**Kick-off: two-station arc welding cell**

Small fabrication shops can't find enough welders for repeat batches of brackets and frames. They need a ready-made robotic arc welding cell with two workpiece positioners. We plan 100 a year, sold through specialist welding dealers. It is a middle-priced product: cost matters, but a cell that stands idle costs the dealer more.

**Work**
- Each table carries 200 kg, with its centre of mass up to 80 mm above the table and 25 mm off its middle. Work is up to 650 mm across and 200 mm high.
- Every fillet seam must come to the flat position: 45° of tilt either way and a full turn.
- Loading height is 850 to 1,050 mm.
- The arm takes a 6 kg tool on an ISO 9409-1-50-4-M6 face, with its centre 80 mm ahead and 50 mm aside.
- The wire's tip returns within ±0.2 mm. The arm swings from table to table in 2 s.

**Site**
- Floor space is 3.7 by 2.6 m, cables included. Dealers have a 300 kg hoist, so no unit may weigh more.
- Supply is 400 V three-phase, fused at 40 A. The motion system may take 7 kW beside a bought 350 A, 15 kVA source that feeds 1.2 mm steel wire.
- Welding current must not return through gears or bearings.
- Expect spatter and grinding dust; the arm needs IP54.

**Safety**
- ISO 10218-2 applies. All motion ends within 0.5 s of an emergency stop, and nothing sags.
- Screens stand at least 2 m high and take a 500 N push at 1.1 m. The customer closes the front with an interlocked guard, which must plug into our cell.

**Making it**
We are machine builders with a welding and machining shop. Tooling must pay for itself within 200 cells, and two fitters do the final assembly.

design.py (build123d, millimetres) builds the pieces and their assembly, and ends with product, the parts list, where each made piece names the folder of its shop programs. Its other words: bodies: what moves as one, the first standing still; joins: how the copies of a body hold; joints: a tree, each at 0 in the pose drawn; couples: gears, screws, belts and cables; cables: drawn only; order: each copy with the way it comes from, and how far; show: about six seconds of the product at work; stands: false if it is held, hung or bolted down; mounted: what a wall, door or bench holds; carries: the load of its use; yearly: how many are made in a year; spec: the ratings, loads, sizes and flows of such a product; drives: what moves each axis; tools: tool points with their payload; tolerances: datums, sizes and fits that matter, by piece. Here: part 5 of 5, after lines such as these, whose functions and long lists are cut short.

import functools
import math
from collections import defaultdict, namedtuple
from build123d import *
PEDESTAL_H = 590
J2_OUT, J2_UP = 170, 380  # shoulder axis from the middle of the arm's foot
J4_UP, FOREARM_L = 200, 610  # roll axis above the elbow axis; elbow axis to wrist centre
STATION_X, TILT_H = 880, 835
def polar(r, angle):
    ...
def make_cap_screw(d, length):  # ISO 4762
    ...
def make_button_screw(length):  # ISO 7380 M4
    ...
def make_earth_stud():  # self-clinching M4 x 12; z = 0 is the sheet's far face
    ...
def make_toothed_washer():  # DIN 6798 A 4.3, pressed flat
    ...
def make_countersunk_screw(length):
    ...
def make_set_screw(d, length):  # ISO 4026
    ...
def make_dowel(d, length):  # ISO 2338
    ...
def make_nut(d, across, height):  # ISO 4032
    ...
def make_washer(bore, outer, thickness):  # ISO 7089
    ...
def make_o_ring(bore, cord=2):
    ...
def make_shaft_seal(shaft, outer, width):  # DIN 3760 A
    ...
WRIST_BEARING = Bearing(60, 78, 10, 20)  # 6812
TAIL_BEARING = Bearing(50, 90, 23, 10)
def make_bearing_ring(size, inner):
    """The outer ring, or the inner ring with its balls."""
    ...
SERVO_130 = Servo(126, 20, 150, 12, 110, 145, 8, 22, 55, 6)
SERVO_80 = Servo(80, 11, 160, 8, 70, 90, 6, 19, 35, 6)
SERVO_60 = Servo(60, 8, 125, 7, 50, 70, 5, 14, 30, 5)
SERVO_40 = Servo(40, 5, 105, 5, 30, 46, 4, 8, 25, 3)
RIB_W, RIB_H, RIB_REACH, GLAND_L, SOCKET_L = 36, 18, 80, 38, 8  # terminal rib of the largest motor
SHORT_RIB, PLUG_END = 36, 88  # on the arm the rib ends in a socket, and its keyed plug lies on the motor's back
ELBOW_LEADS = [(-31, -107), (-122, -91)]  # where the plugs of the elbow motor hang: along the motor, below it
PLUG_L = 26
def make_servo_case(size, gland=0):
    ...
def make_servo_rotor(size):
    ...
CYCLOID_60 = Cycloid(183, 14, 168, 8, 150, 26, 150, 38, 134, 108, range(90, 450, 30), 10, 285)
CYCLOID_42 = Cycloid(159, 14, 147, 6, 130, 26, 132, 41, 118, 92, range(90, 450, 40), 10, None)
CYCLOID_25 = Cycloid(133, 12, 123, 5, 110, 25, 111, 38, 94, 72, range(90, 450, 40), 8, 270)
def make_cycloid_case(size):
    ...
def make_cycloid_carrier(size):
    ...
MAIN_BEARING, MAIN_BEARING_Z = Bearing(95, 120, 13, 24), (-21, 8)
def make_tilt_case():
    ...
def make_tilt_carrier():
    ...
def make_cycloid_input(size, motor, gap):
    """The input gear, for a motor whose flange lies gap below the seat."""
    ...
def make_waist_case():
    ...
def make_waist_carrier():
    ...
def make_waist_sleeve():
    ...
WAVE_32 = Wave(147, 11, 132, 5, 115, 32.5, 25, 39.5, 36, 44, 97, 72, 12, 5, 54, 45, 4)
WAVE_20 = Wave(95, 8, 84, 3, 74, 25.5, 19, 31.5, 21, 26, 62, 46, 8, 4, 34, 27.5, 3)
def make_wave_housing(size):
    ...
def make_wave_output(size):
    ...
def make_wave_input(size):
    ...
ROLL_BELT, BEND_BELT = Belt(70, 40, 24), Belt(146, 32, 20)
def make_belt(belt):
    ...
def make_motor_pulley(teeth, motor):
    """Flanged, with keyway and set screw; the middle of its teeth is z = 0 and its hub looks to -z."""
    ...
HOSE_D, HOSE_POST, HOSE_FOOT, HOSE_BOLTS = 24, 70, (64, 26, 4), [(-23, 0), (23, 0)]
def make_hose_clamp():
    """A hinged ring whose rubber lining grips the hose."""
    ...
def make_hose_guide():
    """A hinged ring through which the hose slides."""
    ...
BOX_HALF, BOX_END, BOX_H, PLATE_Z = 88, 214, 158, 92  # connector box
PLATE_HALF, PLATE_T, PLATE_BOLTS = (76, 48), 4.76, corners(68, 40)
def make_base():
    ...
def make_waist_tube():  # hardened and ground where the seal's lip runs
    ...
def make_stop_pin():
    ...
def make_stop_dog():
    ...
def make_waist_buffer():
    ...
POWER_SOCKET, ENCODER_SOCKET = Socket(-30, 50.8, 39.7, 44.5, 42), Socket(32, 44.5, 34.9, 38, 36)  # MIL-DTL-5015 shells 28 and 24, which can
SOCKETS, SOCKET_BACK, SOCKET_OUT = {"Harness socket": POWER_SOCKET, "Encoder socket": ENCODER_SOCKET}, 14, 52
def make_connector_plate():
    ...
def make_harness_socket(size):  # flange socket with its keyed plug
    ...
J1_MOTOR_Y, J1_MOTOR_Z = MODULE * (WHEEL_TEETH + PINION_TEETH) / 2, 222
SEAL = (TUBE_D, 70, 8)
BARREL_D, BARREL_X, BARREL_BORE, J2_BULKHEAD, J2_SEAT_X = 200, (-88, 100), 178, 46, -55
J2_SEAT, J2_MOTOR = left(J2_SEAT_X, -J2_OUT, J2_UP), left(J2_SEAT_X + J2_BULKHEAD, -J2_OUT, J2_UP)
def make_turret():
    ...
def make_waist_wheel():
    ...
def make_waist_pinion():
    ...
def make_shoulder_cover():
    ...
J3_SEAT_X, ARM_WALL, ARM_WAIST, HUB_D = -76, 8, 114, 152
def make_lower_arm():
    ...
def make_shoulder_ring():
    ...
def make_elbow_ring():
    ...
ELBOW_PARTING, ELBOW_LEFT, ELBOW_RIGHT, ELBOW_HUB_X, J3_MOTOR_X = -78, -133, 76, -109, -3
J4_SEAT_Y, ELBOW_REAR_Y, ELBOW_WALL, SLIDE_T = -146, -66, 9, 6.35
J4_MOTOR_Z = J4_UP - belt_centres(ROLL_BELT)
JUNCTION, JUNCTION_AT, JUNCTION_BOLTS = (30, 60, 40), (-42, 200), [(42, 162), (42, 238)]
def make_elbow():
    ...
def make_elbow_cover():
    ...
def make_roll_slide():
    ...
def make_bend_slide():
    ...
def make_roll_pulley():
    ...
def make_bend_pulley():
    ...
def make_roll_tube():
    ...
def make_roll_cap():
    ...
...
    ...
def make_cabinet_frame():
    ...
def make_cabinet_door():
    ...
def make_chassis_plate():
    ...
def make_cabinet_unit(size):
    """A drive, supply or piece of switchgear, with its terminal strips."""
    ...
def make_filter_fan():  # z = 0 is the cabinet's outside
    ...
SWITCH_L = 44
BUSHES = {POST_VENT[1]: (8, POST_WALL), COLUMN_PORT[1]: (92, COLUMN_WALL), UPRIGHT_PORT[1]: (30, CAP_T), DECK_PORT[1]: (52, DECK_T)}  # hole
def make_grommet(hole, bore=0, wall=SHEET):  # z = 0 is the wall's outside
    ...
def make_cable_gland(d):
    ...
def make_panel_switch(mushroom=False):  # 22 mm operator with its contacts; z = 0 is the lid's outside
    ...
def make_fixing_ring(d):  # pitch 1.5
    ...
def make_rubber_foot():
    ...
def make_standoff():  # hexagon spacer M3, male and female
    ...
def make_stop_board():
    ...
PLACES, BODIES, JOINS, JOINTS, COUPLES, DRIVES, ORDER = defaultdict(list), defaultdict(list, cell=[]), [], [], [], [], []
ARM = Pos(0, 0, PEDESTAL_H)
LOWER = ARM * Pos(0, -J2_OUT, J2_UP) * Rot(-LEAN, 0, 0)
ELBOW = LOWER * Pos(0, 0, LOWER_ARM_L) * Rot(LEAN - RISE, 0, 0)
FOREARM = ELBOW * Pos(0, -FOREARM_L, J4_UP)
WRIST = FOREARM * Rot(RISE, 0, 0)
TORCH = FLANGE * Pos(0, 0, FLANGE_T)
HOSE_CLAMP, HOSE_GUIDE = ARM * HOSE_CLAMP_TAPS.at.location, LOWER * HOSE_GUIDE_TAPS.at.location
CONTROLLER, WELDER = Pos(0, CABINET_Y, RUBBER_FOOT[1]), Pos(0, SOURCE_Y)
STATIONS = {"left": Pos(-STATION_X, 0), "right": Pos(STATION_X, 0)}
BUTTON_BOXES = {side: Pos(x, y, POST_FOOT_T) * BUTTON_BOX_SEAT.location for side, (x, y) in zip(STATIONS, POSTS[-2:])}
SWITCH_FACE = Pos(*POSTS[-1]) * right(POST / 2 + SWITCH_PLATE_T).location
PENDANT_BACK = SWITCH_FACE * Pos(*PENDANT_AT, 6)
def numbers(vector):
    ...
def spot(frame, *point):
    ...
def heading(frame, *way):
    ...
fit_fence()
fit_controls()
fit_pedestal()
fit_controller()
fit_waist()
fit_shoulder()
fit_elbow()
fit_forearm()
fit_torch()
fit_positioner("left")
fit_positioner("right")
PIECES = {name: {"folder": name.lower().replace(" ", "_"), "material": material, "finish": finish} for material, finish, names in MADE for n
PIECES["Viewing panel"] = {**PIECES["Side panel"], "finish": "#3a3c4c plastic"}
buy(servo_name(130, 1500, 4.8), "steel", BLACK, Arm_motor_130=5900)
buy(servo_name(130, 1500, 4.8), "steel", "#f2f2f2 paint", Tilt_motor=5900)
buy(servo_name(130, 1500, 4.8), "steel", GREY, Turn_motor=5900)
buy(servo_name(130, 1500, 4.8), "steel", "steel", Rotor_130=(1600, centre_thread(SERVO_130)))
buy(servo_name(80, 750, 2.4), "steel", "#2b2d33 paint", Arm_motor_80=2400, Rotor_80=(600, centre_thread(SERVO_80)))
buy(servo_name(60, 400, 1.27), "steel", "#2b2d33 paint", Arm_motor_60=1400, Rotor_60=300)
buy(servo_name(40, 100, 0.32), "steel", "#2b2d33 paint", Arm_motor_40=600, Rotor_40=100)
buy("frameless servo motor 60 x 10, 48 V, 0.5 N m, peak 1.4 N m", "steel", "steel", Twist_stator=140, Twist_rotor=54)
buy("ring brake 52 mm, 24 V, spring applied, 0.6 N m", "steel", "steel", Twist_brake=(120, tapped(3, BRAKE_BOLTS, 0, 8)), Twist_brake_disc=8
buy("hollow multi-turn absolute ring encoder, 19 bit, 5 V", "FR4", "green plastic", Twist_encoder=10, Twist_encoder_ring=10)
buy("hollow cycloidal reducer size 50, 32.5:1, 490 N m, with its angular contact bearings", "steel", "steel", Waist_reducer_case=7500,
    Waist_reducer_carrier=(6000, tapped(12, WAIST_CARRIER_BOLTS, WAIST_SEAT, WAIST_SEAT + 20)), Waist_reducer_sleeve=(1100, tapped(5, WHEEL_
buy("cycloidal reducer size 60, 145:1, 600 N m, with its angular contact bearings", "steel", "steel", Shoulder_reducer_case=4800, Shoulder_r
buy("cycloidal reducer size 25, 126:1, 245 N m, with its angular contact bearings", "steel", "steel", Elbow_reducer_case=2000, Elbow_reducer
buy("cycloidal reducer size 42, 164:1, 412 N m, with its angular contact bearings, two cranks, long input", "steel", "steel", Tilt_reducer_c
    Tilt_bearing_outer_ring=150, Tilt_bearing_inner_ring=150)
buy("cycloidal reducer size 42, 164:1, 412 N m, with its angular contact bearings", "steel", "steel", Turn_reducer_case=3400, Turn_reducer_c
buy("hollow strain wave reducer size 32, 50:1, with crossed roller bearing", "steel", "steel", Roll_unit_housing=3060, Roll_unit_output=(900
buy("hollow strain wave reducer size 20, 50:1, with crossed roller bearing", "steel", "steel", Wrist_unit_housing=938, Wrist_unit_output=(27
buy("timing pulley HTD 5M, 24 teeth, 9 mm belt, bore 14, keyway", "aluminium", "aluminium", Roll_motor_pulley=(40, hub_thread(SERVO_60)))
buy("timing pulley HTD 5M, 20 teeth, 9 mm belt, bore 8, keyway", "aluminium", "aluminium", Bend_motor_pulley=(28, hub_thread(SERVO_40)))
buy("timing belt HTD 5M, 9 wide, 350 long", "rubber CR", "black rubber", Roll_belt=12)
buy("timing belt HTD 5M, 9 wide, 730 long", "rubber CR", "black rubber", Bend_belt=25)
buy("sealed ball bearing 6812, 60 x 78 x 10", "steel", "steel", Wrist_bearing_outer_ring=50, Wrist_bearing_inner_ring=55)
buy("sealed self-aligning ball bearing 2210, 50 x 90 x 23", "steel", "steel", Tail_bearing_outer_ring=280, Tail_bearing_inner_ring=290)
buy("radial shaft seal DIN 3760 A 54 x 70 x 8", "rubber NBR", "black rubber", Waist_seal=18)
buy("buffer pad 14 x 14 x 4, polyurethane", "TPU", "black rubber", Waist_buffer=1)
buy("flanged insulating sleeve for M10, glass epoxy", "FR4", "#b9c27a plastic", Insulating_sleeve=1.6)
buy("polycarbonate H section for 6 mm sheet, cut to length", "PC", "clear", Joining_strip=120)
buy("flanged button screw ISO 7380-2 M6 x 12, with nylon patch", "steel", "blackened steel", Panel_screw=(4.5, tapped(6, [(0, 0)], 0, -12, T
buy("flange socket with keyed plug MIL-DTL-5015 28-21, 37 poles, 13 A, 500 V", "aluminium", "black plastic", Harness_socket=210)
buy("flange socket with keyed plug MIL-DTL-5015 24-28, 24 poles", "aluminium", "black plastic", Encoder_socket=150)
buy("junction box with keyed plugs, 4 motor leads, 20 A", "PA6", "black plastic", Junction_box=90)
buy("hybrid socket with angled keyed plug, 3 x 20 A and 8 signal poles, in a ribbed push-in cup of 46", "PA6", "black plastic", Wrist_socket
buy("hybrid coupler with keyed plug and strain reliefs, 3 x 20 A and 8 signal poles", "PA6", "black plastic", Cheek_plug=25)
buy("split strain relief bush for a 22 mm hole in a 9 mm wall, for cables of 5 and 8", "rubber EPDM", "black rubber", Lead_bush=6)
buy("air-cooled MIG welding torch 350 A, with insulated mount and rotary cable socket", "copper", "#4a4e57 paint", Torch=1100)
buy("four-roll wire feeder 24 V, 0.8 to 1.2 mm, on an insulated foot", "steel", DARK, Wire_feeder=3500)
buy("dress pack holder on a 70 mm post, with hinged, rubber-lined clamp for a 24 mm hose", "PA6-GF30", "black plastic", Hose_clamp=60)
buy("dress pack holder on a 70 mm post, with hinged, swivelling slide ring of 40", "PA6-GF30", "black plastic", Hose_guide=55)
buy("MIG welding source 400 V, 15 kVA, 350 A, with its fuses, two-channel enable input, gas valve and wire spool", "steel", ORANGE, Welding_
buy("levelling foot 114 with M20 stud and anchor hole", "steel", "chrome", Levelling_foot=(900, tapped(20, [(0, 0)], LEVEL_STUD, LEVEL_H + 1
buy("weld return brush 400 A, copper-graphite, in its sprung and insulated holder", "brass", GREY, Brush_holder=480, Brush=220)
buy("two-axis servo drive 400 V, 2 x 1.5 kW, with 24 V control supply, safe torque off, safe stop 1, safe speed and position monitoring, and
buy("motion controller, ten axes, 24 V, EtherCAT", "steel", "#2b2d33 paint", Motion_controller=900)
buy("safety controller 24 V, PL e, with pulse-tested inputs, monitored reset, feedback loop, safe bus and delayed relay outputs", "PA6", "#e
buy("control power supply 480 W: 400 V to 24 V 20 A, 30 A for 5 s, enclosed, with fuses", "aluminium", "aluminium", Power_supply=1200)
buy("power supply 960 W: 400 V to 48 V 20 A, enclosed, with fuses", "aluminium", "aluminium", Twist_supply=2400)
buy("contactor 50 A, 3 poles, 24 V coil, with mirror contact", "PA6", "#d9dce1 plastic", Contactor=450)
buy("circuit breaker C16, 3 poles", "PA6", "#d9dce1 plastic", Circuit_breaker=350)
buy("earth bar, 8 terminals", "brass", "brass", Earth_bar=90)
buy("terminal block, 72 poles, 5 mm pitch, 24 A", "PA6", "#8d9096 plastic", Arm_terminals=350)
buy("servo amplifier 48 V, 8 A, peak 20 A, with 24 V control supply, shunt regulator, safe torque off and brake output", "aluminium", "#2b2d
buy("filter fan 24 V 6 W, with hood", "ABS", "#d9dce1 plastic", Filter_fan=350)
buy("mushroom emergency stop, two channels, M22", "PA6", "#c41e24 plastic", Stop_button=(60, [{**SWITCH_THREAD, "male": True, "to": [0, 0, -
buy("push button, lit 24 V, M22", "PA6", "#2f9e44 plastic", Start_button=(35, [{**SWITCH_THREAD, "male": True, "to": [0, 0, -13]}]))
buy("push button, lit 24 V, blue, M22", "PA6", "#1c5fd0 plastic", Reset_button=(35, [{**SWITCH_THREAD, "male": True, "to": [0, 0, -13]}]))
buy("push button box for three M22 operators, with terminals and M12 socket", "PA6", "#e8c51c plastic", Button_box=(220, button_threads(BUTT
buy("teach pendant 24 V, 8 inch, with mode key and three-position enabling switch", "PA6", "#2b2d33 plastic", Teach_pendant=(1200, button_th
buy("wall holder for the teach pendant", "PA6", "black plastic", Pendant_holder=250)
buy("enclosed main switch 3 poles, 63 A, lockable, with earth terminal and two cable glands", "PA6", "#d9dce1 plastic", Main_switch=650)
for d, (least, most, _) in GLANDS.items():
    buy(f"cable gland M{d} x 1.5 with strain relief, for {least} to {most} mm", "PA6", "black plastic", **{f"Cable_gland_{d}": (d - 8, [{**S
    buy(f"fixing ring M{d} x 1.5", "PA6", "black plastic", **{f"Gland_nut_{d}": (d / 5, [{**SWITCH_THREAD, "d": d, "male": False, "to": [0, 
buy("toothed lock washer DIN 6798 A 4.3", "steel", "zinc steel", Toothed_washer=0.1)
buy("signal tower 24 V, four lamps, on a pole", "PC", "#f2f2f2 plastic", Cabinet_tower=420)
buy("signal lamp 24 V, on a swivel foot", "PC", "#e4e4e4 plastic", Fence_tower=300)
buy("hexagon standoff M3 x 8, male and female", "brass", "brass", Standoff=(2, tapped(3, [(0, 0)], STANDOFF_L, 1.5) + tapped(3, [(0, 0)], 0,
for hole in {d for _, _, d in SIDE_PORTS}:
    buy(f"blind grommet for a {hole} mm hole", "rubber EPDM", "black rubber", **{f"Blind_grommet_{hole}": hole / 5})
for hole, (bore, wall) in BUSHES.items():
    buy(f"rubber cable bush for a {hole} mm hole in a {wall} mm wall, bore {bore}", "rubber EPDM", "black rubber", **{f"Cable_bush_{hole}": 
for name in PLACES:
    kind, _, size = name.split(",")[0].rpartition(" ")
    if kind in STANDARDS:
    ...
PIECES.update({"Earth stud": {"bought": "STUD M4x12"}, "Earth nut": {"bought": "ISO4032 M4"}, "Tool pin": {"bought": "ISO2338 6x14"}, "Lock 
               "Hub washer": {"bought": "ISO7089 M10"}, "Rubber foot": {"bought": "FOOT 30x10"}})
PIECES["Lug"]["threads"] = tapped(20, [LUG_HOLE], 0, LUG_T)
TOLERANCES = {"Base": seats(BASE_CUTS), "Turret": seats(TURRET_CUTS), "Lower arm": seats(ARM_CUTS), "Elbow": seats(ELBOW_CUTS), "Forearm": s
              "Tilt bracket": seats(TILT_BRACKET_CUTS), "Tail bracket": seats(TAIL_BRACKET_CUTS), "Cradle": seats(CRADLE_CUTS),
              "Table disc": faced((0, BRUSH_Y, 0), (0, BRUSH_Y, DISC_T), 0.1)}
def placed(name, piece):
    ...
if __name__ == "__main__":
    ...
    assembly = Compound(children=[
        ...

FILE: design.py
        *placed("Right skirt", make_right_skirt()),  # Right skirt
        *placed("Rear skirt", make_rear_skirt()),  # Rear skirt
        *placed("Fence tower", make_fence_tower()),  # Fence tower
        *placed("Button box", make_button_box()),  # Button box
        *placed("Stop button", make_panel_switch(mushroom=True)),  # Stop button
        *placed("Start button", make_panel_switch()),  # Start button
        *placed("Reset button", make_panel_switch()),  # Reset button
        *placed("Main switch", make_main_switch()),  # Main switch
        *placed("Pendant holder", make_pendant_holder()),  # Pendant holder
        *placed("Teach pendant", make_teach_pendant()),  # Teach pendant
        *placed("Pedestal foot", make_pedestal_foot()),  # Pedestal foot
        *placed("Pedestal column", make_pedestal_column()),  # Pedestal column
        *placed("Pedestal top", make_pedestal_top()),  # Pedestal top
        *placed("Cable bush 100", make_grommet(100, *BUSHES[100])),  # Cable bush 100
        *placed("Cabinet shell", make_cabinet_shell()),  # Cabinet shell
        *placed("Chassis plate", make_chassis_plate()),  # Chassis plate
        *placed("Cabinet frame", make_cabinet_frame()),  # Cabinet frame
        *placed("Cabinet floor", make_cabinet_floor()),  # Cabinet floor
        *placed("Cabinet roof", make_cabinet_roof()),  # Cabinet roof
        *placed("Rubber foot", make_rubber_foot()),  # Rubber foot
        *placed("Servo drive", make_cabinet_unit(UNITS["Servo drive"][0])),  # Servo drive
        *placed("Motion controller", make_cabinet_unit(UNITS["Motion controller"][0])),  # Motion controller
        *placed("Power supply", make_cabinet_unit(UNITS["Power supply"][0])),  # Power supply
        *placed("Twist supply", make_cabinet_unit(UNITS["Twist supply"][0])),  # Twist supply
        *placed("Safety controller", make_cabinet_unit(UNITS["Safety controller"][0])),  # Safety controller
        *placed("Contactor", make_cabinet_unit(UNITS["Contactor"][0])),  # Contactor
        *placed("Circuit breaker", make_cabinet_unit(UNITS["Circuit breaker"][0])),  # Circuit breaker
        *placed("Earth bar", make_cabinet_unit(UNITS["Earth bar"][0])),  # Earth bar
        *placed("Arm terminals", make_cabinet_unit(UNITS["Arm terminals"][0])),  # Arm terminals
        *placed("Twist drive", make_cabinet_unit(UNITS["Twist drive"][0])),  # Twist drive
        *placed("Standoff", make_standoff()),  # Standoff
        *placed("Stop board", make_stop_board()),  # Stop board
        *placed("Filter fan", make_filter_fan()),  # Filter fan
        *placed("Blind grommet 22", make_grommet(22)),  # Blind grommet 22
        *placed("Blind grommet 40", make_grommet(40)),  # Blind grommet 40
        *placed("Cable gland 16", make_cable_gland(16)),  # Cable gland 16
        *placed("Gland nut 16", make_fixing_ring(16)),  # Gland nut 16
        *placed("Cable gland 25", make_cable_gland(25)),  # Cable gland 25
        *placed("Gland nut 25", make_fixing_ring(25)),  # Gland nut 25
        *placed("Cabinet tower", make_cabinet_tower()),  # Cabinet tower
        *placed("Cabinet door", make_cabinet_door()),  # Cabinet door
        *placed("Earth stud", make_earth_stud()),  # Earth stud
        *placed("Toothed washer", make_toothed_washer()),  # Toothed washer
        *placed("Earth nut", make_nut(4, 7, 3.2)),  # Earth nut
        *placed("Welding source", make_welding_source()),  # Welding source
        *placed("Turret", make_turret()),  # Turret
        *placed("Waist seal", make_shaft_seal(*SEAL)),  # Waist seal
        *placed("Stop pin", make_stop_pin()),  # Stop pin
        *placed("Stop dog", make_stop_dog()),  # Stop dog
        *placed("Waist reducer case", make_waist_case()),  # Waist reducer case
        *placed("Waist reducer carrier", make_waist_carrier()),  # Waist reducer carrier
        *placed("Waist reducer sleeve", make_waist_sleeve()),  # Waist reducer sleeve
        *placed("O-ring 184.5", make_o_ring(184.5)),  # O-ring 184.5
        *placed("Waist wheel", make_waist_wheel()),  # Waist wheel
        *placed("Base", make_base()),  # Base
        *placed("Waist tube", make_waist_tube()),  # Waist tube
        *placed("Waist buffer", make_waist_buffer()),  # Waist buffer
        *placed("Connector plate", make_connector_plate()),  # Connector plate
        *placed("Harness socket", make_harness_socket(POWER_SOCKET)),  # Harness socket
        *placed("Encoder socket", make_harness_socket(ENCODER_SOCKET)),  # Encoder socket
        *placed("Arm motor 130", make_servo_case(SERVO_130)),  # Arm motor 130
        *placed("Rotor 130", make_servo_rotor(SERVO_130)),  # Rotor 130
        *placed("Waist pinion", make_waist_pinion()),  # Waist pinion
        *placed("Shoulder reducer case", make_cycloid_case(CYCLOID_60)),  # Shoulder reducer case
        *placed("Shoulder reducer carrier", make_cycloid_carrier(CYCLOID_60)),  # Shoulder reducer carrier
        *placed("O-ring 146.5", make_o_ring(146.5)),  # O-ring 146.5
        *placed("Shoulder reducer input gear", make_cycloid_input(CYCLOID_60, SERVO_130, J2_BULKHEAD)),  # Shoulder reducer input gear
        *placed("Shoulder cover", make_shoulder_cover()),  # Shoulder cover
        *placed("Lower arm", make_lower_arm()),  # Lower arm
        *placed("Shoulder ring", make_shoulder_ring()),  # Shoulder ring
        *placed("Elbow ring", make_elbow_ring()),  # Elbow ring
        *placed("Elbow", make_elbow()),  # Elbow
        *placed("Elbow reducer case", make_cycloid_case(CYCLOID_25)),  # Elbow reducer case
        *placed("Elbow reducer carrier", make_cycloid_carrier(CYCLOID_25)),  # Elbow reducer carrier
        *placed("O-ring 106.5", make_o_ring(106.5)),  # O-ring 106.5
        *placed("Arm motor 80", make_servo_case(SERVO_80)),  # Arm motor 80
        *placed("Rotor 80", make_servo_rotor(SERVO_80)),  # Rotor 80
        *placed("Elbow reducer input gear", make_cycloid_input(CYCLOID_25, SERVO_80, J3_MOTOR_X - J3_SEAT_X)),  # Elbow reducer input gear
        *placed("Roll unit housing", make_wave_housing(WAVE_32)),  # Roll unit housing
        *placed("Roll unit output", make_wave_output(WAVE_32)),  # Roll unit output
        *placed("Roll unit input", make_wave_input(WAVE_32)),  # Roll unit input
        *placed("Roll pulley", make_roll_pulley()),  # Roll pulley
        *placed("Roll cap", make_roll_cap()),  # Roll cap
        *placed("Arm motor 60", make_servo_case(SERVO_60)),  # Arm motor 60
        *placed("Rotor 60", make_servo_rotor(SERVO_60)),  # Rotor 60
        *placed("Roll slide", make_roll_slide()),  # Roll slide
        *placed("Roll motor pulley", make_motor_pulley(ROLL_BELT.pinion, SERVO_60)),  # Roll motor pulley
        *placed("Roll belt", make_belt(ROLL_BELT)),  # Roll belt
        *placed("Roll tube", make_roll_tube()),  # Roll tube
        *placed("Junction box", make_cabinet_unit(JUNCTION)),  # Junction box
        *placed("Elbow cover", make_elbow_cover()),  # Elbow cover

        *placed("Forearm", make_forearm()),  # Forearm
        *placed("Forearm ring", make_forearm_ring()),  # Forearm ring
        *placed("Lead bush", make_lead_bush()),  # Lead bush
        *placed("Cheek plug", make_cheek_plug()),  # Cheek plug
        *placed("Wrist", make_wrist()),  # Wrist
        *placed("Brake plate", make_brake_plate()),  # Brake plate
        *placed("Wrist socket", make_wrist_socket()),  # Wrist socket
        *placed("Twist brake", make_twist_brake()),  # Twist brake
        *placed("Twist brake disc", make_twist_brake_disc()),  # Twist brake disc
        *placed("Twist encoder", make_twist_encoder()),  # Twist encoder
        *placed("Twist stator", make_twist_stator()),  # Twist stator
        *placed("Wrist unit housing", make_wave_housing(WAVE_20)),  # Wrist unit housing
        *placed("Wrist unit output", make_wave_output(WAVE_20)),  # Wrist unit output
        *placed("Wrist unit input", make_wave_input(WAVE_20)),  # Wrist unit input
        *placed("Rotor hub", make_rotor_hub()),  # Rotor hub
        *placed("Twist rotor", make_twist_rotor()),  # Twist rotor
        *placed("Twist encoder ring", make_twist_encoder_ring()),  # Twist encoder ring
        *placed("Wrist cap", make_wrist_cap()),  # Wrist cap
        *placed("Bend pulley", make_bend_pulley()),  # Bend pulley
        *placed("Wrist tube", make_wrist_tube()),  # Wrist tube
        *placed("Wrist bearing outer ring", make_bearing_ring(WRIST_BEARING, inner=False)),  # Wrist bearing outer ring
        *placed("Wrist bearing inner ring", make_bearing_ring(WRIST_BEARING, inner=True)),  # Wrist bearing inner ring
        *placed("Connecting ring", make_connecting_ring()),  # Connecting ring
        *placed("Arm motor 40", make_servo_case(SERVO_40)),  # Arm motor 40
        *placed("Rotor 40", make_servo_rotor(SERVO_40)),  # Rotor 40
        *placed("Bend slide", make_bend_slide()),  # Bend slide
        *placed("Bend motor pulley", make_motor_pulley(BEND_BELT.pinion, SERVO_40)),  # Bend motor pulley
        *placed("Tension block", make_tension_block()),  # Tension block
        *placed("Bend belt", make_belt(BEND_BELT)),  # Bend belt
        *placed("Belt cover", make_belt_cover()),  # Belt cover
        *placed("Cable cover", make_cable_cover()),  # Cable cover
        *placed("Tool flange", make_tool_flange()),  # Tool flange
        *placed("Tool pin", make_dowel(6, 14)),  # Tool pin
        *placed("Torch", make_torch()),  # Torch
        *placed("Wire feeder", make_wire_feeder()),  # Wire feeder
        *placed("Hose clamp", make_hose_clamp()),  # Hose clamp
        *placed("Hose guide", make_hose_guide()),  # Hose guide
        *placed("Deck", make_deck()),  # Deck
        *placed("Long rail", make_long_rail()),  # Long rail
        *placed("Cross rail", make_cross_rail()),  # Cross rail
        *placed("Lug", make_lug()),  # Lug
        *placed("Upright", make_upright()),  # Upright
        *placed("Upright cap", make_upright_cap()),  # Upright cap
        *placed("Cable bush 36", make_grommet(36, *BUSHES[36])),  # Cable bush 36
        *placed("Cable bush 60", make_grommet(60, *BUSHES[60])),  # Cable bush 60
        *placed("Levelling foot", make_levelling_foot()),  # Levelling foot
        *placed("Lock nut", make_nut(20, 30, 18)),  # Lock nut
        *placed("Shim", make_shim()),  # Shim
        *placed("Tilt bracket", make_tilt_bracket()),  # Tilt bracket
        *placed("Tilt reducer case", make_tilt_case()),  # Tilt reducer case
        *placed("Tilt reducer carrier", make_tilt_carrier()),  # Tilt reducer carrier
        *placed("Tilt bearing outer ring", make_bearing_ring(MAIN_BEARING, inner=False)),  # Tilt bearing outer ring
        *placed("Tilt bearing inner ring", make_bearing_ring(MAIN_BEARING, inner=True)),  # Tilt bearing inner ring
        *placed("O-ring 126.5", make_o_ring(126.5)),  # O-ring 126.5
        *placed("Tilt motor", make_servo_case(SERVO_130, GLAND_L)),  # Tilt motor
        *placed("Motor spacer", make_motor_spacer()),  # Motor spacer
        *placed("Tilt reducer input gear", make_cycloid_input(CYCLOID_42, SERVO_130, BULKHEAD + SPACER_L)),  # Tilt reducer input gear
        *placed("Cradle", make_cradle()),  # Cradle
        *placed("Trunnion", make_trunnion()),  # Trunnion
        *placed("Tail bracket", make_tail_bracket()),  # Tail bracket
        *placed("Tail bearing outer ring", make_bearing_ring(TAIL_BEARING, inner=False)),  # Tail bearing outer ring
        *placed("Tail bearing inner ring", make_bearing_ring(TAIL_BEARING, inner=True)),  # Tail bearing inner ring
        *placed("Turn reducer case", make_cycloid_case(CYCLOID_42)),  # Turn reducer case
        *placed("Turn reducer carrier", make_cycloid_carrier(CYCLOID_42)),  # Turn reducer carrier
        *placed("Turn motor", make_servo_case(SERVO_130, GLAND_L)),  # Turn motor
        *placed("Turn reducer input gear", make_cycloid_input(CYCLOID_42, SERVO_130, BULKHEAD)),  # Turn reducer input gear
        *placed("Brush holder", make_brush_holder()),  # Brush holder
        *placed("Brush", make_brush()),  # Brush
        *placed("Table hub", make_table_hub()),  # Table hub
        *placed("Table insulator", make_table_insulator()),  # Table insulator
        *placed("Insulating sleeve", make_insulating_sleeve()),  # Insulating sleeve
        *placed("Hub washer", make_washer(*HUB_WASHER)),  # Hub washer
        *placed("Table disc", make_table_disc()),  # Table disc
        *placed("Dowel pin 4x10", make_dowel(4, 10)),  # Dowel pin 4x10
        *placed("Dowel pin 8x20", make_dowel(8, 20)),  # Dowel pin 8x20
        *placed("Dowel pin 10x24", make_dowel(10, 24)),  # Dowel pin 10x24
        *placed("Dowel pin 12x24", make_dowel(12, 24)),  # Dowel pin 12x24
        *placed("Button screw M4x6, thread lock", make_button_screw(6)),  # Button screw M4x6, thread lock
        *placed("Button screw M4x8, thread lock", make_button_screw(8)),  # Button screw M4x8, thread lock
        *placed("Button screw M4x10", make_button_screw(10)),  # Button screw M4x10
        *placed("Button screw M4x10, thread lock", make_button_screw(10)),  # Button screw M4x10, thread lock
        *placed("Button screw M4x12, thread lock", make_button_screw(12)),  # Button screw M4x12, thread lock
        *placed("Countersunk screw M8x25, thread lock", make_countersunk_screw(25)),  # Countersunk screw M8x25, thread lock
        *placed("Screw M3x6, thread lock", make_cap_screw(3, 6)),  # Screw M3x6, thread lock
        *placed("Screw M3x8, thread lock", make_cap_screw(3, 8)),  # Screw M3x8, thread lock
        *placed("Screw M3x12, thread lock", make_cap_screw(3, 12)),  # Screw M3x12, thread lock
        *placed("Screw M3x16, thread lock", make_cap_screw(3, 16)),  # Screw M3x16, thread lock
        *placed("Screw M3x20, thread lock", make_cap_screw(3, 20)),  # Screw M3x20, thread lock
        *placed("Screw M3x40, thread lock", make_cap_screw(3, 40)),  # Screw M3x40, thread lock
        *placed("Screw M4x10, thread lock", make_cap_screw(4, 10)),  # Screw M4x10, thread lock
        *placed("Screw M4x12, thread lock", make_cap_screw(4, 12)),  # Screw M4x12, thread lock
        *placed("Screw M4x16, thread lock", make_cap_screw(4, 16)),  # Screw M4x16, thread lock
        *placed("Screw M4x25, thread lock", make_cap_screw(4, 25)),  # Screw M4x25, thread lock
        *placed("Screw M5x12, thread lock", make_cap_screw(5, 12)),  # Screw M5x12, thread lock
        *placed("Screw M5x16, thread lock", make_cap_screw(5, 16)),  # Screw M5x16, thread lock
        *placed("Screw M5x20, thread lock", make_cap_screw(5, 20)),  # Screw M5x20, thread lock
        *placed("Screw M5x25, thread lock", make_cap_screw(5, 25)),  # Screw M5x25, thread lock
        *placed("Screw M6x12, thread lock", make_cap_screw(6, 12)),  # Screw M6x12, thread lock
        *placed("Screw M6x16, thread lock", make_cap_screw(6, 16)),  # Screw M6x16, thread lock
        *placed("Screw M6x20, thread lock", make_cap_screw(6, 20)),  # Screw M6x20, thread lock
        *placed("Screw M6x25, thread lock", make_cap_screw(6, 25)),  # Screw M6x25, thread lock
        *placed("Screw M6x60, thread lock", make_cap_screw(6, 60)),  # Screw M6x60, thread lock
        *placed("Screw M8x25, thread lock", make_cap_screw(8, 25)),  # Screw M8x25, thread lock
        *placed("Screw M8x35, thread lock", make_cap_screw(8, 35)),  # Screw M8x35, thread lock
        *placed("Screw M8x65, thread lock", make_cap_screw(8, 65)),  # Screw M8x65, thread lock
        *placed("Screw M10x30, thread lock", make_cap_screw(10, 30)),  # Screw M10x30, thread lock
        *placed("Screw M10x35, thread lock", make_cap_screw(10, 35)),  # Screw M10x35, thread lock
        *placed("Screw M10x40, thread lock", make_cap_screw(10, 40)),  # Screw M10x40, thread lock
        *placed("Screw M12x35, thread lock", make_cap_screw(12, 35)),  # Screw M12x35, thread lock
        *placed("Screw M12x40, thread lock", make_cap_screw(12, 40)),  # Screw M12x40, thread lock
        *placed("Set screw M4x6, thread lock", make_set_screw(4, 6)),  # Set screw M4x6, thread lock
        *placed("Set screw M4x20, thread lock", make_set_screw(4, 20)),  # Set screw M4x20, thread lock
        *placed("Set screw M6x6, thread lock", make_set_screw(6, 6)),  # Set screw M6x6, thread lock
        *placed("Set screw M8x10, thread lock", make_set_screw(8, 10)),  # Set screw M8x10, thread lock
        *placed("Set screw M12x12", make_set_screw(12, 12)),  # Set screw M12x12
    ])

# ---------------------------------------------------------------- electrics
# 400 V three-phase, 32 A, fused at 40 A by the site: mains lead (6 mm2), main switch outside the fence, two contactors in series. Behind them lie the welding source (22 A, its own fuses)
# and the C16 breaker, which feeds the five two-axis drives (bus lead; 2 x 12 A each at peak) and the twist supply. Only the control supply is tapped ahead of the contactors.
# Earth: the mains lead's core goes to the earth bar on a masked spot of the chassis plate, and on to the door's stud and, in their leads, to the source, the drives, the arm and the positioners.
# 24 V, 20 A, from the control supply: both controllers, the logic of all drives, pendant, fan and towers (3.5 A); the front guard and four lit buttons (1 A); through the stop board,
# its relays and the contactors' coils (0.5 A) and all ten brakes (6 A). That is 11 A; with a shorted brake lead, 25 A are left to clear the board's 8 A fuse.
# 48 V, 20 A, from the twist supply: the twist motor's amplifier (733 W at peak), on 1 mm2 cores and doubled socket contacts. 5 V: each encoder, from its drive.
# The three stop buttons, one on each front post and one on the pendant, and the pendant's enabling switch each have two pulse-tested channels into the safety controller.
# A stop is of category 1. It ends the arc, wire and gas at once by the weld enable lead, and the drives ramp all axes down under power (0.3 s at most). Each drive then sets its brakes and
# holds its axes for 0.1 s more, until they grip. Only then, 0.45 s after the stop, the torque goes off and two delayed relay outputs drop the stop board's channels, and with them both
# contactors and the brake rail. The board clamps the coils and the rail at 24 V and more, so that they also drop quickly if a drive fails; a loss of mains starts the same ramp on the drives' DC link.
# The stop is latched. Only a reset button, outside the fence, ends it, and only if the feedback loop through the board's force-guided relays and the contactors' mirror contacts is closed; a start button then runs the cycle.
# The cell is one guarded room. The site's front guard, an interlocked arc screen or a light curtain at its safety distance, closes it from front post to front post and plugs into the button boxes.
# Opening or breaking it anywhere stops the arm, both positioners and the arc as a stop button does. Both tables are loaded while all stands, and are welded in turn after a reset from outside.
# Drives 2 to 4 and the amplifier reach the arm by the terminal block, the power and signal cables and the base's two sockets. From there one lead goes to the waist motor,
# one to the shoulder motor, and the arm harness to the elbow's junction box, where it parts into the leads of the elbow, roll, bend and twist motors.
# The twist lead ends in a plug in the right cheek; a coiled jumper goes on from there to the wrist's socket.
# Drive 1 runs the left positioner and drive 5 the right one, a lead to each motor.
# The source takes its gas from the site, and the motion controller starts it by the control lead. Its hose holds a 50 mm2 cable, the gas tube, the wire conduit and the feeder's 24 V;
# the coaxial torch cable (42 mm2) goes on to the torch, and the current comes back through each table's brush.
CABLES, BLACK_CABLE, GREY_CABLE, EARTH_CABLE = [], "black rubber", "#c9c9cc plastic", "#6fae2c plastic"
WIRE_BEND = 150  # 1.2 mm steel wire takes no set at this radius


def on(body, frame, *points):
    return [(body, (frame * Pos(*point)).position) for point in points]


def lay(d, route, finish=BLACK_CABLE, radius=None):
    """A cable along straights, bent round their corners at up to the radius, or five diameters."""
    points = [point for _, point in route]
    ways = [(b - a).normalized() for a, b in zip(points, points[1:])]
    turns = [0, *[math.tan(math.radians(u.get_angle(v)) / 2) for u, v in zip(ways, ways[1:])], 0]
    radii = [min(radius or 5 * d, (b - a).length / (s + t + 1e-9)) for a, b, s, t in zip(points, points[1:], turns, turns[1:])]
    through = [[route[0][0], points[0], ways[0]]]
    for k in range(1, len(points) - 1):
        reach = min(radii[k - 1], radii[k]) * turns[k]
        through += [[route[k][0], points[k] - ways[k - 1] * reach, ways[k - 1]], [route[k][0], points[k] + ways[k] * reach, ways[k]]]
    through.append([route[-1][0], points[-1], ways[-1]])
    CABLES.append({"d": d, "finish": finish, "through": [[body, numbers(point), numbers(way)] for k, (body, point, way) in enumerate(through) if k == 0 or (point - through[k - 1][1]).length > 0.5]})


def terminal(name, k=0, row=-1, x=0):
    """A place on a unit's lower or upper terminal strip."""
    (_, height, depth), *places = UNITS[name]
    return places[k][0] + x, CHASSIS_Y - FRAME_T - depth - 10, places[k][1] + 0.3 * row * height


def board_terminal(plug):
    x, z = STOP_PLUGS[plug]
    return BOARD_AT[0] + x, CHASSIS_Y - FRAME_T - STANDOFF_L - BOARD[2], BOARD_AT[1] + z


def forward(point, reach):
    """From a terminal to reach in front of the chassis plate."""
    return on("cell", CONTROLLER, point, (point[0], CHASSIS_Y - FRAME_T - reach, point[2]))


def wire(d, start, end, reach, finish=BLACK_CABLE):
    lay(d, forward(start, reach) + forward(end, reach)[::-1], finish)


def rear_port(name, start, reach, beyond):
    """From a terminal down the cabinet, out through a gland and on behind it."""
    x, z, _ = REAR_PORTS[name]
    return forward(start, reach) + forward((x, CABINET[1] / 2 + beyond, z), reach)[::-1]


def right_port(name, start, reach, beyond):
    y, z, _ = RIGHT_PORTS[name]
    return forward(start, reach) + on("cell", CONTROLLER, (CABINET[0] / 2 - 90, y, z), (CABINET[0] / 2 + beyond, y, z))


def floor_run(d, *points):
    return on("cell", Pos(0, 0, d / 2), *points)


def cabinet_wiring():
    for k, name in enumerate(("mains", "weld mains")):  # earth cores
        y, z, _ = RIGHT_PORTS[name]
        lay(4, forward(terminal("Earth bar", 0, -1, 25 * k), 200 + 40 * k) + on("cell", CONTROLLER, (CABINET[0] / 2 - 110, y, z), (CABINET[0] / 2 - 9, y, z)), EARTH_CABLE)
    x, z = DOOR_STUD[0], CABINET[2] / 2 + DOOR_STUD[1]
    lay(4, forward(terminal("Earth bar", 0, -1, -25), 280) + on("cell", CONTROLLER, (x, 30 - CABINET[1] / 2, z), (x, 5 - CABINET[1] / 2, z)), EARTH_CABLE)
    wire(8, terminal("Contactor", 1, 1), terminal("Contactor", 0, 1), 130)
    wire(8, terminal("Contactor", 0, -1, -8), terminal("Circuit breaker", 0, -1, -4), 130)
    wire(8, terminal("Circuit breaker", 0, 1, 10), terminal("Servo drive", 3, 1, 0), 260)
    for k in range(4):  # bus: 400 V, 24 V, brake rail, data and torque-off
        wire(7, terminal("Servo drive", k, 1, 12), terminal("Servo drive", k + 1, 1, -12), 225)
    wire(5, terminal("Contactor", 1, -1, -12), terminal("Power supply", 0, -1, 10), 185)
    wire(5, terminal("Circuit breaker", 0, 1, -10), terminal("Twist supply", 0, 1, 25), 180)
    wire(6, terminal("Twist supply", 0, 1, -10), terminal("Twist drive", 0, -1, -10), 185)
    wire(4, terminal("Servo drive", 2, -1, 20), terminal("Twist drive", 0, 1, 20), 215)  # 24 V, brake rail, data and torque-off
    wire(6, terminal("Twist drive", 0, 1, -20), terminal("Arm terminals", 0, 1, 70), 95)
    for k in range(3):
        wire(8, terminal("Servo drive", 1 + k), terminal("Arm terminals", 0, 1, 45 * k - 50), 230 + 12 * k)
    for x, end, reach in ((-15, terminal("Motion controller", 0, 1, 12), 160), (-9, terminal("Safety controller", 0, 1, 20), 145), (-3, terminal("Servo drive", 0, 1, 0), 215), (15, board_terminal("supply"), 195)):  # 24 V
        wire(4, terminal("Power supply", 0, 1, x), end, reach)
    wire(4, terminal("Safety controller", 0, 1, 12), board_terminal("channels"), 205)
    wire(3, terminal("Safety controller", 0, 1, 4), board_terminal("feedback"), 212)
    wire(5, terminal("Safety controller", 0, 1, -6), terminal("Servo drive", 0, 1, -10), 228)  # torque-off and safe bus
    wire(4, terminal("Safety controller", 0, 1, -16), terminal("Motion controller", 0, 1, 4), 148)  # state of the stop, start requests
    for k in range(2):  # coil and mirror contact
        wire(4, board_terminal(f"contactor {k + 1}"), terminal("Contactor", k, 1, 24 * k - 12), 120)
    wire(4, board_terminal("brakes"), terminal("Servo drive", 3, -1, 20), 215)
    wire(5, terminal("Motion controller", 0, 1, -4), terminal("Servo drive", 0, 1, -20), 210)
    fan = 36 - CABINET[0] / 2
    lay(3, forward(terminal("Power supply", 0, 1, 6), 275) + on("cell", CONTROLLER, (fan + 40, *FAN_AT), (fan, *FAN_AT)))
    lay(4, forward(terminal("Motion controller", 0, 1, -12), 290) + on("cell", CONTROLLER, (-135, -128, 625), (*TOWER_AT, 625), (*TOWER_AT, CABINET[2])))


def cell_wiring():
    def into_post(x, y):
        return on("cell", Pos(x, y, POST_FOOT_T), (0, 110, POST_VENT[0]), (0, 0, POST_VENT[0]))

    def round_the_fence(d, name, start, reach, lane, end):
        """From the cabinet's right side, along the outside of the rear and the right screen."""
        x, side, rear = CABINET[0] / 2 + 130 + lane, FENCE_HALF + 160 - lane, FENCE_REAR + 160 - lane
        return right_port(name, start, reach, 130 + lane) + on("cell", Pos(), (x, FENCE_REAR, 30)) + floor_run(d, (x, rear), (side, rear), (side, FENCE_FRONT + end))

    def hanging(d, frame, x, y, z):
        """From the floor up into a gland."""
        gland = on("cell", frame, (x, y, z))
        return floor_run(d, tuple(gland[0][1])[:2]) + gland

    switch, gland = SWITCH_FACE * Pos(*SWITCH_AT), (-SWITCH_BOX[1] / 2 - GLAND_H, SWITCH_BOX[2] / 2)
    for x, start in zip(SWITCH_GLANDS, (floor_run(16, (FENCE_HALF + 180, FENCE_REAR + 230), (FENCE_HALF + 180, FENCE_FRONT + 620)), round_the_fence(16, "mains", terminal("Contactor", 1, -1, 6), 160, 0, 680))):
        lay(16, start + hanging(16, switch, x + 190, gland[0] - 100 + x, gland[1] + 60) + on("cell", switch, (x, gland[0] - 80 + x, gland[1]), (x, *gland)), GREY_CABLE)  # mains, to the switch and from it
    lay(8, round_the_fence(8, "pendant", terminal("Safety controller", 0, -1, 6), 225, 36, 560) + hanging(8, PENDANT_BACK, 0, -GLAND_H, PENDANT[2] / 2), GREY_CABLE)
    wire(4, terminal("Safety controller", 0, -1, 0), terminal("Motion controller", 0, -1, 12), 150)  # the pendant's data
    runs = {"left": rear_port("left box", terminal("Safety controller", 0, -1, -18), 170, 110) + floor_run(7, (-260, 920), (-FENCE_HALF - 120, 920), (-FENCE_HALF - 120, 620), (60 - FENCE_HALF, 450), (60 - FENCE_HALF, FENCE_FRONT + 260)),
            "right": round_the_fence(7, "right box", terminal("Safety controller", 0, -1, -8), 195, 18, 260)}
    for side, post in zip(runs, POSTS[-2:]):  # stop channels, start, reset and the front guard
        lay(7, runs[side] + into_post(*post) + on("cell", BUTTON_BOXES[side], (0, BUTTON_PITCH, -POST / 2), (0, BUTTON_PITCH, BUTTON_BOX[2] - SWITCH_L)), GREY_CABLE, 24)
    x, y = POSTS[0]
    lay(5, rear_port("lamp", terminal("Motion controller", 0, -1, -12), 160, 60) + floor_run(5, (-260, 900), (x + 120, 900)) + into_post(x, y) + on("cell", Pos(), (x, y, FENCE_H)), GREY_CABLE)
    rear = SOURCE_Y + SOURCE[1] / 2
    leads = (("weld mains", 16, terminal("Contactor", 0, -1, 6), 290), ("weld control", 6, terminal("Motion controller"), 270), ("weld enable", 6, terminal("Safety controller", 0, -1, 18), 245))
    for k, (name, d, start, reach) in enumerate(leads):
        x, y, z = CABINET[0] / 2 + 130 + 16 * k, rear + 150 - 18 * k, 120 + 40 * k
        lay(d, right_port(name, start, reach, 130 + 16 * k) + on("cell", Pos(), (x, 240, 26)) + floor_run(d, (x, 140), (x, y)) + on("cell", Pos(), (260, y, z), (140, y, z), (140, rear, z)), GREY_CABLE)


def arm_wiring():
    level = PEDESTAL_H + PLATE_Z
    for k, (d, socket, port) in enumerate(((16, POWER_SOCKET, "arm power"), (11, ENCODER_SOCKET, "arm signal"))):
        side, beyond, y, z = CABINET[0] / 2 + 60 + 20 * k, 80 + 25 * k, 322 + 18 * k, REAR_PORTS[port][1] + RUBBER_FOOT[1]
        lay(d, rear_port(port, terminal("Arm terminals", 0, -1, 40 - 80 * k), 255 - 25 * k, beyond)
            + on("cell", Pos(), (side, CABINET_Y + CABINET[1] / 2 + beyond, z), (side, y, z), (side, y, level + 20 * k), (-socket.x, y, level), (-socket.x, BOX_END + PLATE_T + SOCKET_OUT, level)))

    def rise(socket, z, x, y, *round_the_hose):
        inner = BOX_END + PLATE_T - SOCKET_BACK
        return on("cell", ARM, (socket, inner, PLATE_Z), (socket, inner - 40, PLATE_Z), (socket * 0.8, inner - 40, z), *round_the_hose, (x, y, max(z, 30)), (x, y, 210))

    def junction(row, x, lead):
        (_, height, depth), (u, z) = JUNCTION, JUNCTION_AT
        return on("elbow", ELBOW, *[(u + x, ELBOW_REAR_Y + depth + 10 + y, z + 0.3 * row * height) for y in (0, lead)])

    def tunnel(d, terminal_x, x, z, loop_y, loop_z):
        """From the junction box in a free loop beside the feeder, through the roll tube and into the forearm's bush: 0.6 m and more, which share the roll's 180 degrees."""
        y, lane, side = FOREARM_PORT_Y + WRIST_LEADS[d], FEEDER_LEFT - 8, JUNCTION_AT[0] + terminal_x
        return (junction(1, terminal_x, 40) + on("elbow", ELBOW, (side, loop_y - 85, loop_z), (side, loop_y, loop_z), (lane, loop_y, J4_UP + z), (lane, FEEDER_Y - 4, J4_UP + z), (x, ELBOW_REAR_Y + 10, J4_UP + z))
                + on("forearm", FOREARM, (x, y, z), (0, y, TUNNEL_R - 14), (0, y, 66), (14, y - 10, 82)))

    lay(8, rise(38, 40, 15, 8) + on("turret", ARM, (15, 8, 270), (90, 8, 340), (90, 225, 381), (0, 225, 381), (0, J1_MOTOR_Y + PLUG_END, 381)))
    plug, under = J2_MOTOR.origin.X + SERVO_130.length + RIB_H / 2, J2_UP - PLUG_END - 22
    lay(7, rise(28, 30, 14, -9) + on("turret", ARM, (14, -9, 250), (94.5, -30, under), (94.5, -J2_OUT, under), (plug, -J2_OUT, under), (plug, -J2_OUT, J2_UP - PLUG_END)))
    # The arm harness is tied to the turret's wall and inside both windows of the lower arm. Its loop beside the waist motor pays out over the hub as the arm
    # swings forward, and a second loop behind the elbow takes that joint's range.
    lay(13, rise(-32, 12, -3, -16, (-62, 10, 12)) + on("turret", ARM, (-3, -16, 262), (-166, -16, 262), (-80, 100, 262), (-80, 250, 262), (-80, 250, 400))
        + on("lower arm", LOWER, (-92, 13, 128), (-192, 13, 178), (-202, 0, 320), (-172, -14, 500), (-165, -10, 550), (-165, 190, 556))
        + on("elbow", ELBOW, (-120, 215, 20), (-46, 150, 182)) + junction(-1, -4, 60)[:1])
    for k, (x, z) in enumerate(ELBOW_LEADS):
        x, z = J3_MOTOR_X - x, z - PLUG_L
        lay(5, junction(-1, 7, 30 + 8 * k)[:2] + on("elbow", ELBOW, (-45, 60 + 8 * k, 60), (x, 60 + 8 * k, 20), (x, 55, z - 16), (x, 0, z - 16), (x, 0, z)))
    end = ELBOW_REAR_Y + SLIDE_T + SERVO_60.length + SOCKET_L
    lay(6, junction(1, 7, 50) + on("elbow", ELBOW, (-30, end + 25, J4_MOTOR_Z + 50), (0, end + 25, J4_MOTOR_Z), (0, end, J4_MOTOR_Z)))
    end = SERVO_40.length + SOCKET_L - FLOOR_X
    lay(5, tunnel(5, 0, -7, 7, 160, 258) + on("forearm", FOREARM, (74, 335, J5_MOTOR_Z + 6), (74, J5_MOTOR_Y, J5_MOTOR_Z), (end, J5_MOTOR_Y, J5_MOTOR_Z)))
    u, v = LEAD_WAY
    (y, z), (_, length, _), x = CHEEK_PLUG_AT, CHEEK_PLUG, FLOOR_X + 10
    lay(8, tunnel(8, -9, -8, -5, 175, 270) + on("forearm", FOREARM, (78, 325, 64), (80, 255, 56), (x, y + 60, z), (x, y + length / 2, z)))
    # The jumper's coil round the bend axis closes to R 33 and opens to R 44 over that joint's range, so that its cores only bend.
    radius, quarters, pitch = 38, 10, 6.5
    turns = [(RING_END_X + COIL_START[2] + pitch * k / 4, *polar(radius, -90 * (k + 1)), 0, *polar(1, -90 * (k + 2))) for k in range(1, quarters + 1)]
    CABLES.append({"d": 6, "finish": BLACK_CABLE, "through": [["wrist", spot(WRIST, RING_END_X + COIL_START[2], *COIL_START[:2]), heading(WRIST, 0, -1, 0)],
                                                              *[["forearm", spot(FOREARM, *turn[:3]), heading(FOREARM, *turn[3:])] for turn in turns],
                                                              ["forearm", spot(FOREARM, x, y - length / 2, z), heading(FOREARM, 0, 1, 0)]]})
    lay(6, on("wrist", WRIST, (RING_END_X - SOCKET_DEPTH, 0, v), (u, 0, v), (u, -WRIST_WALL_S, v)))
    lay(4.5, on("wrist", WRIST, (u, -WRIST_WALL_S, v), (u * 1.03, WINDING_L - STATOR_S, v * 1.03)))  # its cores, without the jacket
    for side in (-2, 2):  # the encoder's supply pair and data pair
        lay(1.5, on("wrist", WRIST, *[(u * 1.05, -s, v + side) for s in (WRIST_WALL_S, ENCODER_S + 2)]))
    # The weld hose is pushed up through the column's hand hole and the waist tube, which take the waist's twist, to the clamp on the turret. From there 1.2 m are free: they slide through
    # the guide on the lower arm, which carries them, and pay out as the arm reaches forward. Their loop behind the elbow stays above the signal tower and the work on the other table.
    x, y, z = FEEDER_INLET
    bow, ring = on("turret", HOSE_CLAMP, (165, 0, HOSE_POST)), Vector(spot(HOSE_GUIDE, 0, 0, HOSE_POST))
    lay(HOSE_D, on("cell", Pos(0, 0, SOURCE_PORTS[0][1]), (0, SOURCE_Y + SOURCE[1] / 2 + 14, 0), (-7, 9, 0)) + on("cell", ARM, (-7, 9, 235))
        + on("turret", HOSE_CLAMP, (-50, 0, HOSE_POST)) + bow + [("lower arm", ring + (ring - bow[0][1]).normalized() * 55)]
        + on("elbow", ELBOW, (-135, 280, -155), (-75, 360, 50), (x, y + 140, z), (x, y, z)), radius=WIRE_BEND + 10)
    # The torch cable runs straight through the roll tube, and hangs under the forearm in the deepest bow that keeps the wire's radius. As the wrist bends, that slack
    # lets it swing out of the fork, and its pin turns in the torch's socket.
    slant = math.asin((FOREARM_FACE + WRIST_WALL_S) / (4 * WIRE_BEND + 12)) - 0.01
    reach = WIRE_BEND * math.tan(slant / 2)
    run, drop = polar(2 * reach + 6, math.degrees(slant))
    lay(17, on("elbow", ELBOW, FEEDER_OUTLET, (WIRE_X, -100, J4_UP)) + on("forearm", FOREARM, (WIRE_X, FOREARM_FACE - reach, 0), (WIRE_X / 2, FOREARM_FACE - reach - run, -drop), (WIRE_X / 2, reach + run - WRIST_WALL_S, -drop))
        + on("wrist", WRIST, (0, reach - WRIST_WALL_S, 0), (0, -100, 0)) + on("flange", TORCH, (0, 0, 0)), radius=WIRE_BEND)


def positioner_wiring(side, drive, socket):
    floor, cradle, way = STATIONS[side], f"{side} cradle", 1 if side == "right" else -1
    axis, gland, shaft = floor * Pos(0, 0, TILT_H), RIB_REACH + GLAND_L, SERVO_130.length + RIB_H / 2

    def leave(k):
        return rear_port(side + (" tilt", " turn")[k], terminal("Servo drive", drive, -1, 24 * k - 12), 240 + 15 * k, 70 + 15 * k) + floor_run(9, (way * (370 + 15 * k), 797 + 15 * k), (way * (480 + 15 * k), 340 + 15 * k))

    def trunnion(x):
        return on("cell", floor, (x, 345, UPRIGHT_TOP - 100), (x, UPRIGHT_PORT[0], UPRIGHT_TOP), (x, UPRIGHT_PORT[0], TILT_H), (x, 230, TILT_H))

    y = TILT_SEAT_Y - BULKHEAD - SPACER_L - shaft
    lay(9, leave(0) + on("cell", floor, (-way * 60, -340, 4.5), (0, -340, 100), (0, -UPRIGHT_PORT[0], UPRIGHT_TOP - 60), (0, -UPRIGHT_PORT[0], UPRIGHT_TOP + 20), (0, -420, UPRIGHT_TOP + 20), (0, -420, TILT_H - gland - 38),
                         (0, y, TILT_H - gland - 38), (0, y, TILT_H - gland)), GREY_CABLE)
    z = TURN_SEAT_Z - BULKHEAD - shaft
    lay(9, leave(1) + on("cell", floor, (-way * 8, 345, 4.5)) + trunnion(-way * 8) + on(cradle, axis, (-way * 8, 152, 0), (-8, 152, -90), (-gland - 28, 60, z), (-gland - 28, 0, z), (-gland, 0, z)), GREY_CABLE)
    x, z = SOURCE_PORTS[socket]
    rear = SOURCE_Y + SOURCE[1] / 2 + 14
    lay(13, on("cell", Pos(), (-x, rear, z), (-x, rear + 45, z)) + floor_run(13, (way * 270, rear + 60), (way * 300, 290)) + on("cell", floor, (way * 8, 328, 6.5)) + trunnion(way * 8)
        + on(cradle, axis, (way * 8, 180, 0), (0, 160, TURN_SEAT_Z + 24), (0, BRUSH_Y + 20, TURN_SEAT_Z + 24)), GREY_CABLE)  # weld return


cabinet_wiring()
cell_wiring()
arm_wiring()
positioner_wiring("left", 0, 2)
positioner_wiring("right", 4, 1)
SHOW = [
    {"move": {"waist": -78, "shoulder": 2, "elbow": 13, "roll": -4, "bend": 22, "twist": -3}, "seconds": 0.9},
    {"move": {"elbow": 22, "bend": 13}, "seconds": 0.3},
    {"move": {"waist": -118, "shoulder": 14, "elbow": 13, "roll": 46, "bend": 30, "twist": -26, "left turn": 90, "right tilt": -30}, "seconds": 1.3},
    {"move": {"shoulder": 2, "elbow": 5, "roll": 0, "bend": 0, "twist": 0}, "seconds": 0.4},
    {"move": {"waist": 90, "left tilt": 40}, "seconds": 1.4},
    {"move": {"shoulder": 9, "elbow": 28, "bend": -14}, "seconds": 0.5},
    {"move": {"right turn": 130, "left turn": 0, "twist": 25}, "seconds": 1.4},
]

product = {
    "name": "Two-station arc welding robot cell",
    "yearly": 100,
    "pieces": PIECES,
    "bodies": dict(BODIES),  # "cell" is all that stands still, in separate units that only the floor and the cables link
    "joins": JOINS,
    "joints": JOINTS,
    "couples": COUPLES,
    "drives": DRIVES,
    "tools": [{"on": "Tool flange-1", "at": spot(TORCH, 0, 0, 0), "payload_kg": 6},
              *[{"on": f"Table disc-{k + 1}", "at": spot(floor, 0, 0, TILT_H + DISC_Z + DISC_T), "payload_kg": 200} for k, floor in enumerate(STATIONS.values())]],
    "cables": CABLES,
    "tolerances": TOLERANCES,
    "order": ORDER,
    "show": SHOW,
    "carries": [{"on": [f"Table disc-{k}"], "newtons": 2000} for k in (1, 2)],
    "stands": False,
    "mounted": ["Pedestal foot-1", "Middle foot-1", *[f"Post foot-{k + 1}" for k in range(len(POSTS) - 1)]],
    "spec": {"grams": 1137000, "volts": 400, "watts": 7000},  # the mass is an estimate: the arm's 160 kg and all that stands round it; the source's 15 kVA come on top of the watts
}
